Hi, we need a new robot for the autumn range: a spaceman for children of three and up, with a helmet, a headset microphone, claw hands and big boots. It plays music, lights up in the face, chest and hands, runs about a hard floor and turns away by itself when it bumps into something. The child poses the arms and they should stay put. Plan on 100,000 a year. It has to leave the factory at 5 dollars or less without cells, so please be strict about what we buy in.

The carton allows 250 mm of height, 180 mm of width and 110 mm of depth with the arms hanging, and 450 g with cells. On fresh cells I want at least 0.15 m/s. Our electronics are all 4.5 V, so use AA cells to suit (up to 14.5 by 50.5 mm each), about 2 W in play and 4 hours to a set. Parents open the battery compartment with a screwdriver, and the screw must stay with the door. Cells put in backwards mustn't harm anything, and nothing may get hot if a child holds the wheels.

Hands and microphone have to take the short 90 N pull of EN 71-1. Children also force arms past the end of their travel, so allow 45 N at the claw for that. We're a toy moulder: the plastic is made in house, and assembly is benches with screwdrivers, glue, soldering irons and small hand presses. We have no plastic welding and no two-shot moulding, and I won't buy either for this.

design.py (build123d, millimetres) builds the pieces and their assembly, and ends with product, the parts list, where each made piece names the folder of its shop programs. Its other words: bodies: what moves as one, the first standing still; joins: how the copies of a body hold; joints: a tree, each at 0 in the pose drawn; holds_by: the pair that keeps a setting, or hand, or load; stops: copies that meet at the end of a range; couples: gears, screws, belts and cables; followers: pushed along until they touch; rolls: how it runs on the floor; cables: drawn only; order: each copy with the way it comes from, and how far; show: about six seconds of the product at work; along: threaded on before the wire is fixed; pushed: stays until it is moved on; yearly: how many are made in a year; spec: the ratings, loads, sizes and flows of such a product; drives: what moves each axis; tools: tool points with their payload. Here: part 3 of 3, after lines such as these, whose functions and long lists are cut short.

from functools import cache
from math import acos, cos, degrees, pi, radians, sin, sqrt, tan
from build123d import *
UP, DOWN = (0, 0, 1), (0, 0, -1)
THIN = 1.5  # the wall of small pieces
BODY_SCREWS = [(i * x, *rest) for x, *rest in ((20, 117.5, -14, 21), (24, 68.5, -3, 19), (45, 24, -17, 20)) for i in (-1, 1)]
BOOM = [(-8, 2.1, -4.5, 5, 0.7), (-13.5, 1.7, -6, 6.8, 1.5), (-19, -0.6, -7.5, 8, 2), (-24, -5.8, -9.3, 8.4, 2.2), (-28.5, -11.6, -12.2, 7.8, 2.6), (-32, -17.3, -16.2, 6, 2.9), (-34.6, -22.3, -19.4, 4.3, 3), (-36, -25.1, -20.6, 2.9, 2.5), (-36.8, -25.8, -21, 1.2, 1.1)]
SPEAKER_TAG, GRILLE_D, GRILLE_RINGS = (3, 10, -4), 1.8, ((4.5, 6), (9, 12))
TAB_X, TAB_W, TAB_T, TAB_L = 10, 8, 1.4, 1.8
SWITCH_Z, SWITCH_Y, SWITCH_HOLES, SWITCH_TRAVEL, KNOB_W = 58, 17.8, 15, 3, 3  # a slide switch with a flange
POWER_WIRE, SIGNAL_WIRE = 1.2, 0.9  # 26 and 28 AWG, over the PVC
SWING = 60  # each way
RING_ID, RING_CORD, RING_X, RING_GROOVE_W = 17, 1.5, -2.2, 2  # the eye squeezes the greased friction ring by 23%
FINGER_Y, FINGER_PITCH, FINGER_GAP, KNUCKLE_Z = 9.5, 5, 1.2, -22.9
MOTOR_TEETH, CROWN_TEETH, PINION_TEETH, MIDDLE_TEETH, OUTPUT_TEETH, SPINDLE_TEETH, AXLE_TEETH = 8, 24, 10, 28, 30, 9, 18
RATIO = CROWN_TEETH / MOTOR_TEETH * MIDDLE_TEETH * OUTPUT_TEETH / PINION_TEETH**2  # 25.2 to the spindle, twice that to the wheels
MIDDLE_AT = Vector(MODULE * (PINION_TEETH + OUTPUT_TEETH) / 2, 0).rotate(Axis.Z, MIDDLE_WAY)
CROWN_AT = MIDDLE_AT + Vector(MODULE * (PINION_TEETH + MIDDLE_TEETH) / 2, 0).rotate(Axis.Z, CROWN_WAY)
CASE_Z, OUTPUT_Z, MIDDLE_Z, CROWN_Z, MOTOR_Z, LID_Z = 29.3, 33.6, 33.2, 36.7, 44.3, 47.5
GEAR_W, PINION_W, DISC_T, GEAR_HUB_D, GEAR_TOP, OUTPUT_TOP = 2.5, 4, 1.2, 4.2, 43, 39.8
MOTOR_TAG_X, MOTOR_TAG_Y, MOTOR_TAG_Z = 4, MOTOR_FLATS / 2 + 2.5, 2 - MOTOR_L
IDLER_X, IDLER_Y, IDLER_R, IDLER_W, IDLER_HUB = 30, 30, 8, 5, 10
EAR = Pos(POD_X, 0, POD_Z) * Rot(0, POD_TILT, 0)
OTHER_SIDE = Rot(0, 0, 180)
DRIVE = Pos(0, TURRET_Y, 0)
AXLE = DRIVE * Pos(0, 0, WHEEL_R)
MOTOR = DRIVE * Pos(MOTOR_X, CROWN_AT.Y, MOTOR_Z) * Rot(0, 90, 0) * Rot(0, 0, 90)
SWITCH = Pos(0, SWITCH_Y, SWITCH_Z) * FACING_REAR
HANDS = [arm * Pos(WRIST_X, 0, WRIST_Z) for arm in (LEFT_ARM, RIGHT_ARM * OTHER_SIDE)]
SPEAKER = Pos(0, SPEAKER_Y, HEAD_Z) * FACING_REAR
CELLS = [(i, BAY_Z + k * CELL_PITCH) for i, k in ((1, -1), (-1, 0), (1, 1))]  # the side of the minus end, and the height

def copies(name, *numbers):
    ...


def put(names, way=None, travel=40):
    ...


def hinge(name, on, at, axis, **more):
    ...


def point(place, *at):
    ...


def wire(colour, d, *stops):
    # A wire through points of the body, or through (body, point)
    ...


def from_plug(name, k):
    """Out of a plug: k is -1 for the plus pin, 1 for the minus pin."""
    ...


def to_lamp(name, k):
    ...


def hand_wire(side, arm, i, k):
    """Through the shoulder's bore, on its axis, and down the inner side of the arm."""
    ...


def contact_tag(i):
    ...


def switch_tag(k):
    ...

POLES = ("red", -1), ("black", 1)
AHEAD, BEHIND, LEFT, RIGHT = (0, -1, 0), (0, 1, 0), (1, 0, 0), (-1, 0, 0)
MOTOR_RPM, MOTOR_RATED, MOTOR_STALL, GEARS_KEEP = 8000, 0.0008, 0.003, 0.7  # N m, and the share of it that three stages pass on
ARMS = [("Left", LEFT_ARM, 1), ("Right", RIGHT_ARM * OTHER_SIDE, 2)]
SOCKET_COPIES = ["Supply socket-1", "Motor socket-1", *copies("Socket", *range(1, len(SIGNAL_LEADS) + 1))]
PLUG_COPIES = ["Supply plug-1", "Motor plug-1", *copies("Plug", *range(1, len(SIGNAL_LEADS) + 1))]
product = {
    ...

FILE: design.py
    "bodies": {
        "body": ["Body rear-1"],
        "turret": ["Turret-1", "Turret cover-1", *copies("Turret screw", 1, 2)],
        "drive axle": ["Axle-1", "Axle crown-1", *copies("Drive wheel", 1, 2), *copies("Tyre", 1, 2)],
        "spindle": ["Spindle-1", "Spindle pinion-1", "Output gear-1"],
        "middle gear": ["Middle gear-1"],
        "crown gear": ["Crown gear-1"],
        "rotor": ["Motor shaft-1", "Motor pinion-1"],
        "right idler": ["Idler-1"],
        "left idler": ["Idler-2"],
        **{f"{side.lower()} shoulder": [f"{side} arm front-1", f"{side} arm rear-1", f"{side} hand-1", f"Lamp-{k + 2}", f"Friction ring-{k}", *copies("Arm screw", 2 * k - 1, 2 * k)] for side, _, k in ARMS},
        "switch": ["Switch knob-1"],
    },
    "joins": [
        ["Crown-1", "Helmet front-1", "glue"],
        ["Left ear-1", "Helmet front-1", "glue"],
        ["Speaker pad-1", "Speaker-1", "glue"],
        ["Belly window-1", "Body front-1", "glue"],
        *[[copy, "Body front-1", "glue"] for copy in copies("Instep", 1, 2)],
        *[[f"Lamp-{k + 1}", seat, "glue"] for k, seat in enumerate(("Helmet front-1", "Body front-1", "Left hand-1", "Right hand-1"))],
        *[[f"Contact spring-{k + 1}", plate, "solder"] for k, plate in enumerate(("Bridge contact-2", "Bridge contact-1", "End contact-2"))],
        *[[copy, "Body rear-1", "stake"] for name in ("End contact", "Bridge contact") for copy in copies(name, 1, 2)],
        *[[copy, "Board-1", "solder"] for copy in SOCKET_COPIES],
        *[[*pair, "press"] for pair in zip(PLUG_COPIES, SOCKET_COPIES)],
        ["Insert-1", "Body rear-1", "press"],  # it is knurled and melts its way in
        ["Capacitor-1", "Motor-1", "solder"],
        # Gears and wheels are pressed on knurls, which aren't drawn
        ["Motor pinion-1", "Motor shaft-1", "press"],
        *[[copy, "Spindle-1", "press"] for copy in ("Spindle pinion-1", "Output gear-1")],
        *[[copy, "Axle-1", "press"] for copy in ("Axle crown-1", *copies("Drive wheel", 1, 2))],
        *[[f"Tyre-{k}", f"Drive wheel-{k}", "press"] for k in (1, 2)],  # stretched over the wheel's ridge
    ],
    "joints": [
        hinge("turret", "body", point(DRIVE, 0, 0, CASE_Z + THIN), UP),
        hinge("drive axle", "turret", point(AXLE, 0, 0, 0), LEFT),
        hinge("spindle", "body", point(DRIVE, 0, 0, OUTPUT_Z), UP),
        hinge("middle gear", "body", point(DRIVE, MIDDLE_AT.X, MIDDLE_AT.Y, MIDDLE_Z + PINION_W), UP),
        hinge("crown gear", "body", point(DRIVE, CROWN_AT.X, CROWN_AT.Y, CROWN_Z + PINION_W), UP),
        hinge("rotor", "body", point(MOTOR, 0, 0, 0), LEFT),
        hinge("right idler", "body", (-IDLER_X, IDLER_Y, IDLER_R), LEFT),
        hinge("left idler", "body", (IDLER_X, IDLER_Y, IDLER_R), LEFT),
        *[hinge(f"{side.lower()} shoulder", "body", point(arm, RING_X, 0, 0), arm.x_axis.direction * (-1) ** k, range=[-SWING, SWING], holds_by=[f"Friction ring-{k}", "Body rear-1"]) for side, arm, k in ARMS],
        {"name": "switch", "type": "slide", "on": "body", "moves": "switch", "at": point(SWITCH, 0, 0, 0), "axis": LEFT, "range": [0, SWITCH_TRAVEL], "holds_by": ["Switch knob-1", "Switch-1"]},
    ],
    "stops": [
        *[{"joint": f"{side.lower()} shoulder", "at": angle, "between": [f"{side} arm {half}-1", f"Body {half}-1"]} for side, _, _ in ARMS for angle, half in ((SWING, "front"), (-SWING, "rear"))],
        *[{"joint": "switch", "at": at, "between": ["Switch knob-1", "Switch-1"]} for at in (0, SWITCH_TRAVEL)],
    ],
    "couples": [
        {"follows": "middle gear", "drive": "spindle", "ratio": -OUTPUT_TEETH / PINION_TEETH, "between": ["Middle gear-1", "Output gear-1"]},
        {"follows": "crown gear", "drive": "middle gear", "ratio": -MIDDLE_TEETH / PINION_TEETH, "between": ["Crown gear-1", "Middle gear-1"]},
        {"follows": "rotor", "drive": "crown gear", "ratio": -CROWN_TEETH / MOTOR_TEETH, "between": ["Motor pinion-1", "Crown gear-1"]},
    ],
    # The last stage, 9:18, is a differential: spindle = turret + 2 x axle. While the wheels roll, the pinion
    # turns the axle. When a wall holds the toy, one wheel slips and the other rolls the turret round at 100 rpm.
    "followers": [{"joint": "drive axle", "between": ["Axle crown-1", "Spindle pinion-1"], "pushed": True}],
    "drives": [{"joint": "spindle", "by": ["Motor-1", "Motor shaft-1"], "rated": round(MOTOR_RATED * RATIO * GEARS_KEEP, 3), "peak": round(MOTOR_STALL * RATIO * GEARS_KEEP, 3), "speed": round(6 * MOTOR_RPM / RATIO)}],
    "tools": [{"on": f"{side} hand-1", "at": point(hand, 0, 0, KNUCKLE_Z), "payload_kg": 0} for (side, _, _), hand in zip(ARMS, HANDS)],  # rigid claws
    "rolls": {"along": AHEAD, "wheels": [["drive axle", "Tyre-1"], ["drive axle", "Tyre-2"], ["right idler", "Idler-1"], ["left idler", "Idler-2"]], "driven_by": "drive axle"},
    # One rail: 4.5 V from three AA cells; 0.5 A at most while it runs, and 1.15 A at a start or in a stall.
    #   plus contact - slide switch, 1.5 A (the only stop) - J1 - 0.75 A resettable fuse - rail; J1 - minus contact    26 AWG
    #   an IRF7404 between J1 and the fuse blocks reversed cells without a diode's drop
    #   motor, 0.3 A: at J2, by an AO3400A over a 0.15 ohm shunt, with a diode across it and 100 nF at its tags        26 AWG
    #   four lamps, 15 mA each on new cells, 5 mA at 1.2 V a cell: an output of the chip through 68 ohm, at D3 to D6   28 AWG
    #   speaker, 120 mA: a BC817 through 4.7 ohm, at J3                                                                28 AWG
    # J1 is a two-way JST XH, J2 a three-way PH with its middle way empty; lamps and speaker have two-way PH plugs.
    # A stalled motor draws 0.95 A from new cells and 0.55 A from spent ones. After half a second over 0.45 A the chip
    # cuts it, until the toy is switched off and on. The fuse is for a short.
    # There is no other sensor, no encoder or brake, and no wire enters the turret.
    "cables": [
        wire("red", POWER_WIRE, *contact_tag(-1), (-25.5, 1.5, 81), (-16, 1, 74), (-4, 2, 61), *switch_tag(0)[::-1]),
        wire("red", POWER_WIRE, *switch_tag(1), (2, 0, 62), (-8, -13.5, 74), (-12.7, -13.3, 82), *from_plug("supply", -1)[::-1]),
        wire("black", POWER_WIRE, *contact_tag(1), (29, 1.5, 110), (26, -3, 99), (4, -4, 95), (-7, -11.8, 94), (-10.3, -12.8, 88), *from_plug("supply", 1)[::-1]),
        *[wire(colour, POWER_WIRE, *from_plug("motor", k), (2 * k - 3.8, -11, 81), (k - 9, -7 + k, 68), (-19, 4 + 3 * k, 62), *(point(MOTOR, k * MOTOR_TAG_X, MOTOR_TAG_Y + out, MOTOR_TAG_Z - lean) for out, lean in ((5.5, -2), (2, 0), (0, 0)))) for colour, k in POLES],
        *[wire(colour, SIGNAL_WIRE, *from_plug("chest", k), (k + 1, -10.5, 103), (k + 6, -11, 90), (k + 6, -11, 66), (k + 5, -15, 62), (k + 4, -19, 66), (k, -17.5, 98), *to_lamp("chest", k)) for colour, k in POLES],  # long enough to lay the front aside
        *[wire(colour, SIGNAL_WIRE, *from_plug("visor", k), (k - 7.5, -10, 111), (k - 2.5, -3, 122), (k - 2.5, -2, 134), (k, -5, 173), *to_lamp("visor", k)) for colour, k in POLES],
        *[wire("yellow", SIGNAL_WIRE, *from_plug("speaker", k), (k + 7.5, -10, 111), (k + 2.5, -2, 122), (k + 2.5, 1, 134), (2 * k, 22, 161), *(point(SPEAKER, k * SPEAKER_TAG[0], SPEAKER_TAG[1], SPEAKER_TAG[2] - out) for out in (3, 0))) for _, k in POLES],
        *[wire(colour, SIGNAL_WIRE, *hand_wire(side, arm, i, k)) for (side, arm, _), i in zip(ARMS, (1, -1)) for colour, k in POLES],
    ],
    "order": [
        {"group": "wheelset", "steps": [put("Axle-1"), put("Axle crown-1", RIGHT, 20), put("Drive wheel-1", RIGHT, 10), put("Drive wheel-2", LEFT, 10), put("Tyre-1", RIGHT, 10), put("Tyre-2", LEFT, 10)]},
        {"group": "spindle", "steps": [put("Spindle-1"), put("Spindle pinion-1", DOWN, 10)]},
        {"group": "motor", "steps": [put(["Motor-1", "Motor shaft-1"]), put("Motor pinion-1", LEFT, 10), put("Capacitor-1", UP, 10)]},
        # The output gear is pressed while the drum is open: spindle and pinion stand on an anvil inside it, and the hollow
        # punch bottoms on the spindle's top, which leaves 0.4 of end float. Only then do the wheels go in.
        {"group": "swivel", "steps": [put("Gearbox case-1"), put("Turret-1", DOWN), put("@spindle", DOWN, 50), put("Output gear-1", UP), put("@wheelset", DOWN), put("Turret cover-1", DOWN), put(copies("Turret screw", 1, 2), DOWN)]},
        {"group": "gearbox", "steps": [put("@swivel"), put(copies("Pin", 3, 4), UP), put("Middle gear-1", UP), put("Crown gear-1", UP), put("@motor", UP), put("Gearbox lid-1", UP), put(copies("Gearbox screw", 1, 2, 3), UP)]},
        *[{"group": f"idler {k}", "steps": [put(f"Pin-{k}"), put(f"Idler-{k}", LEFT, 20)]} for k in (1, 2)],
        {"group": "chassis", "steps": [put("Base-1"), put("@gearbox", UP), put(copies("Gearbox screw", 4, 5), UP), put("@idler 1", UP), put("@idler 2", UP)]},
        {"group": "helmet rear", "steps": [put("Helmet rear-1"), put("Speaker-1", AHEAD, 60), put("Speaker pad-1", AHEAD, 60), put("Speaker clamp-1", AHEAD, 60), put(copies("Clamp screw", 1, 2), AHEAD, 60)]},
        {"group": "head", "steps": [put("Helmet front-1"), put("Visor-1", AHEAD), put(copies("Lens screw", 1, 2), BEHIND), put("Lamp-1", BEHIND), put("Right ear-1", list((OTHER_SIDE * EAR).x_axis.direction)), put("Left ear-1", list(EAR.x_axis.direction)), put("@helmet rear", BEHIND), put(copies("Helmet screw", 1, 2, 3, 4), BEHIND, 60), put("Crown-1", UP)]},

        *[{"group": f"hand {k}", "steps": [put(f"{side} hand-1"), put(f"Lamp-{k + 2}", list(arm.z_axis.direction), 20)]} for side, arm, k in ARMS],
        *[
            {"group": f"arm {k}", "steps": [put(f"{side} arm front-1"), put(f"@hand {k}", BEHIND), put(f"{side} arm rear-1", BEHIND), put(copies("Arm screw", 2 * k - 1, 2 * k), BEHIND), put(f"Friction ring-{k}", list(-arm.x_axis.direction), 12)]}
            for side, arm, k in ARMS
        ],
        {"group": "front", "steps": [put("Body front-1"), put("Chest lens-1", AHEAD), put(copies("Lens screw", 3, 4), BEHIND), put("Lamp-2", BEHIND), put("Belly window-1", BEHIND), put(copies("Instep", 1, 2), AHEAD)]},
        {"group": "board", "steps": [put("Board-1"), put(SOCKET_COPIES, AHEAD, 10)]},
        *[{"group": f"contact {k + 1}", "steps": [put(plate), put(f"Contact spring-{k + 1}", (-CELLS[k][0], 0, 0), 10)]} for k, plate in enumerate(("Bridge contact-2", "Bridge contact-1", "End contact-2"))],
        put("Body rear-1"),
        put("Insert-1", BEHIND),
        put("End contact-1", BEHIND),
        *[put(f"@contact {k}", BEHIND) for k in (1, 2, 3)],
        put(["Switch-1", "Switch knob-1"], AHEAD, 60),
        put(copies("Switch screw", 1, 2), AHEAD, 60),
        put("@board", AHEAD),
        put(copies("Board screw", 1, 2), AHEAD),
        put("@chassis", AHEAD, 100),
        put("@head", AHEAD, 80),
        put("@arm 1", AHEAD),
        put("@arm 2", AHEAD),
        put(PLUG_COPIES, AHEAD),
        put("@front", AHEAD, 80),
        put(copies("Body screw", *range(1, len(BODY_SCREWS) + 1)), BEHIND, 80),
        put(copies("Cell", 1, 2, 3), BEHIND),
        {"put": ["Battery door-1"], "path": [[0, 0, -TAB_L], [0, 30, 0]]},
        put("Door screw-1", BEHIND),
    ],
    "show": [
        {"move": {"left shoulder": 55, "right shoulder": -30}, "seconds": 1},
        {"light": True, "move": {"switch": SWITCH_TRAVEL}, "seconds": 0.4},
        {"move": {"spindle": 1440}, "seconds": 1.6, "steady": True},
        {"move": {"spindle": 1800, "turret": 360}, "seconds": 0.8, "steady": True},
        {"move": {"spindle": 2880, "left shoulder": -30, "right shoulder": 55}, "seconds": 1.4, "steady": True},
        {"move": {"left shoulder": 0, "right shoulder": 0}, "seconds": 0.8},
    ],
    "spec": {
        "size": [156, 96, 220],
        "grams": 350,
        "volts": 4.5,
        "watts": 2,
        "run_hours": 4,
        "loads": [  # short pulls: the test of EN 71-1 on hands and boom, and a child who forces an arm against its stop
            *[{"on": f"{side} hand-1", "newtons": 90, "way": DOWN} for side, _, _ in ARMS],
            {"on": "Left ear-1", "newtons": 90, "way": list(Vector(1, -1, 0).normalized()), "at": point(EAR, BOOM[3][1], BOOM[3][0], BOOM[3][2])},
            *[{"joint": f"{side.lower()} shoulder", "newtons": 45} for side, _, _ in ARMS],
        ],
    },
}
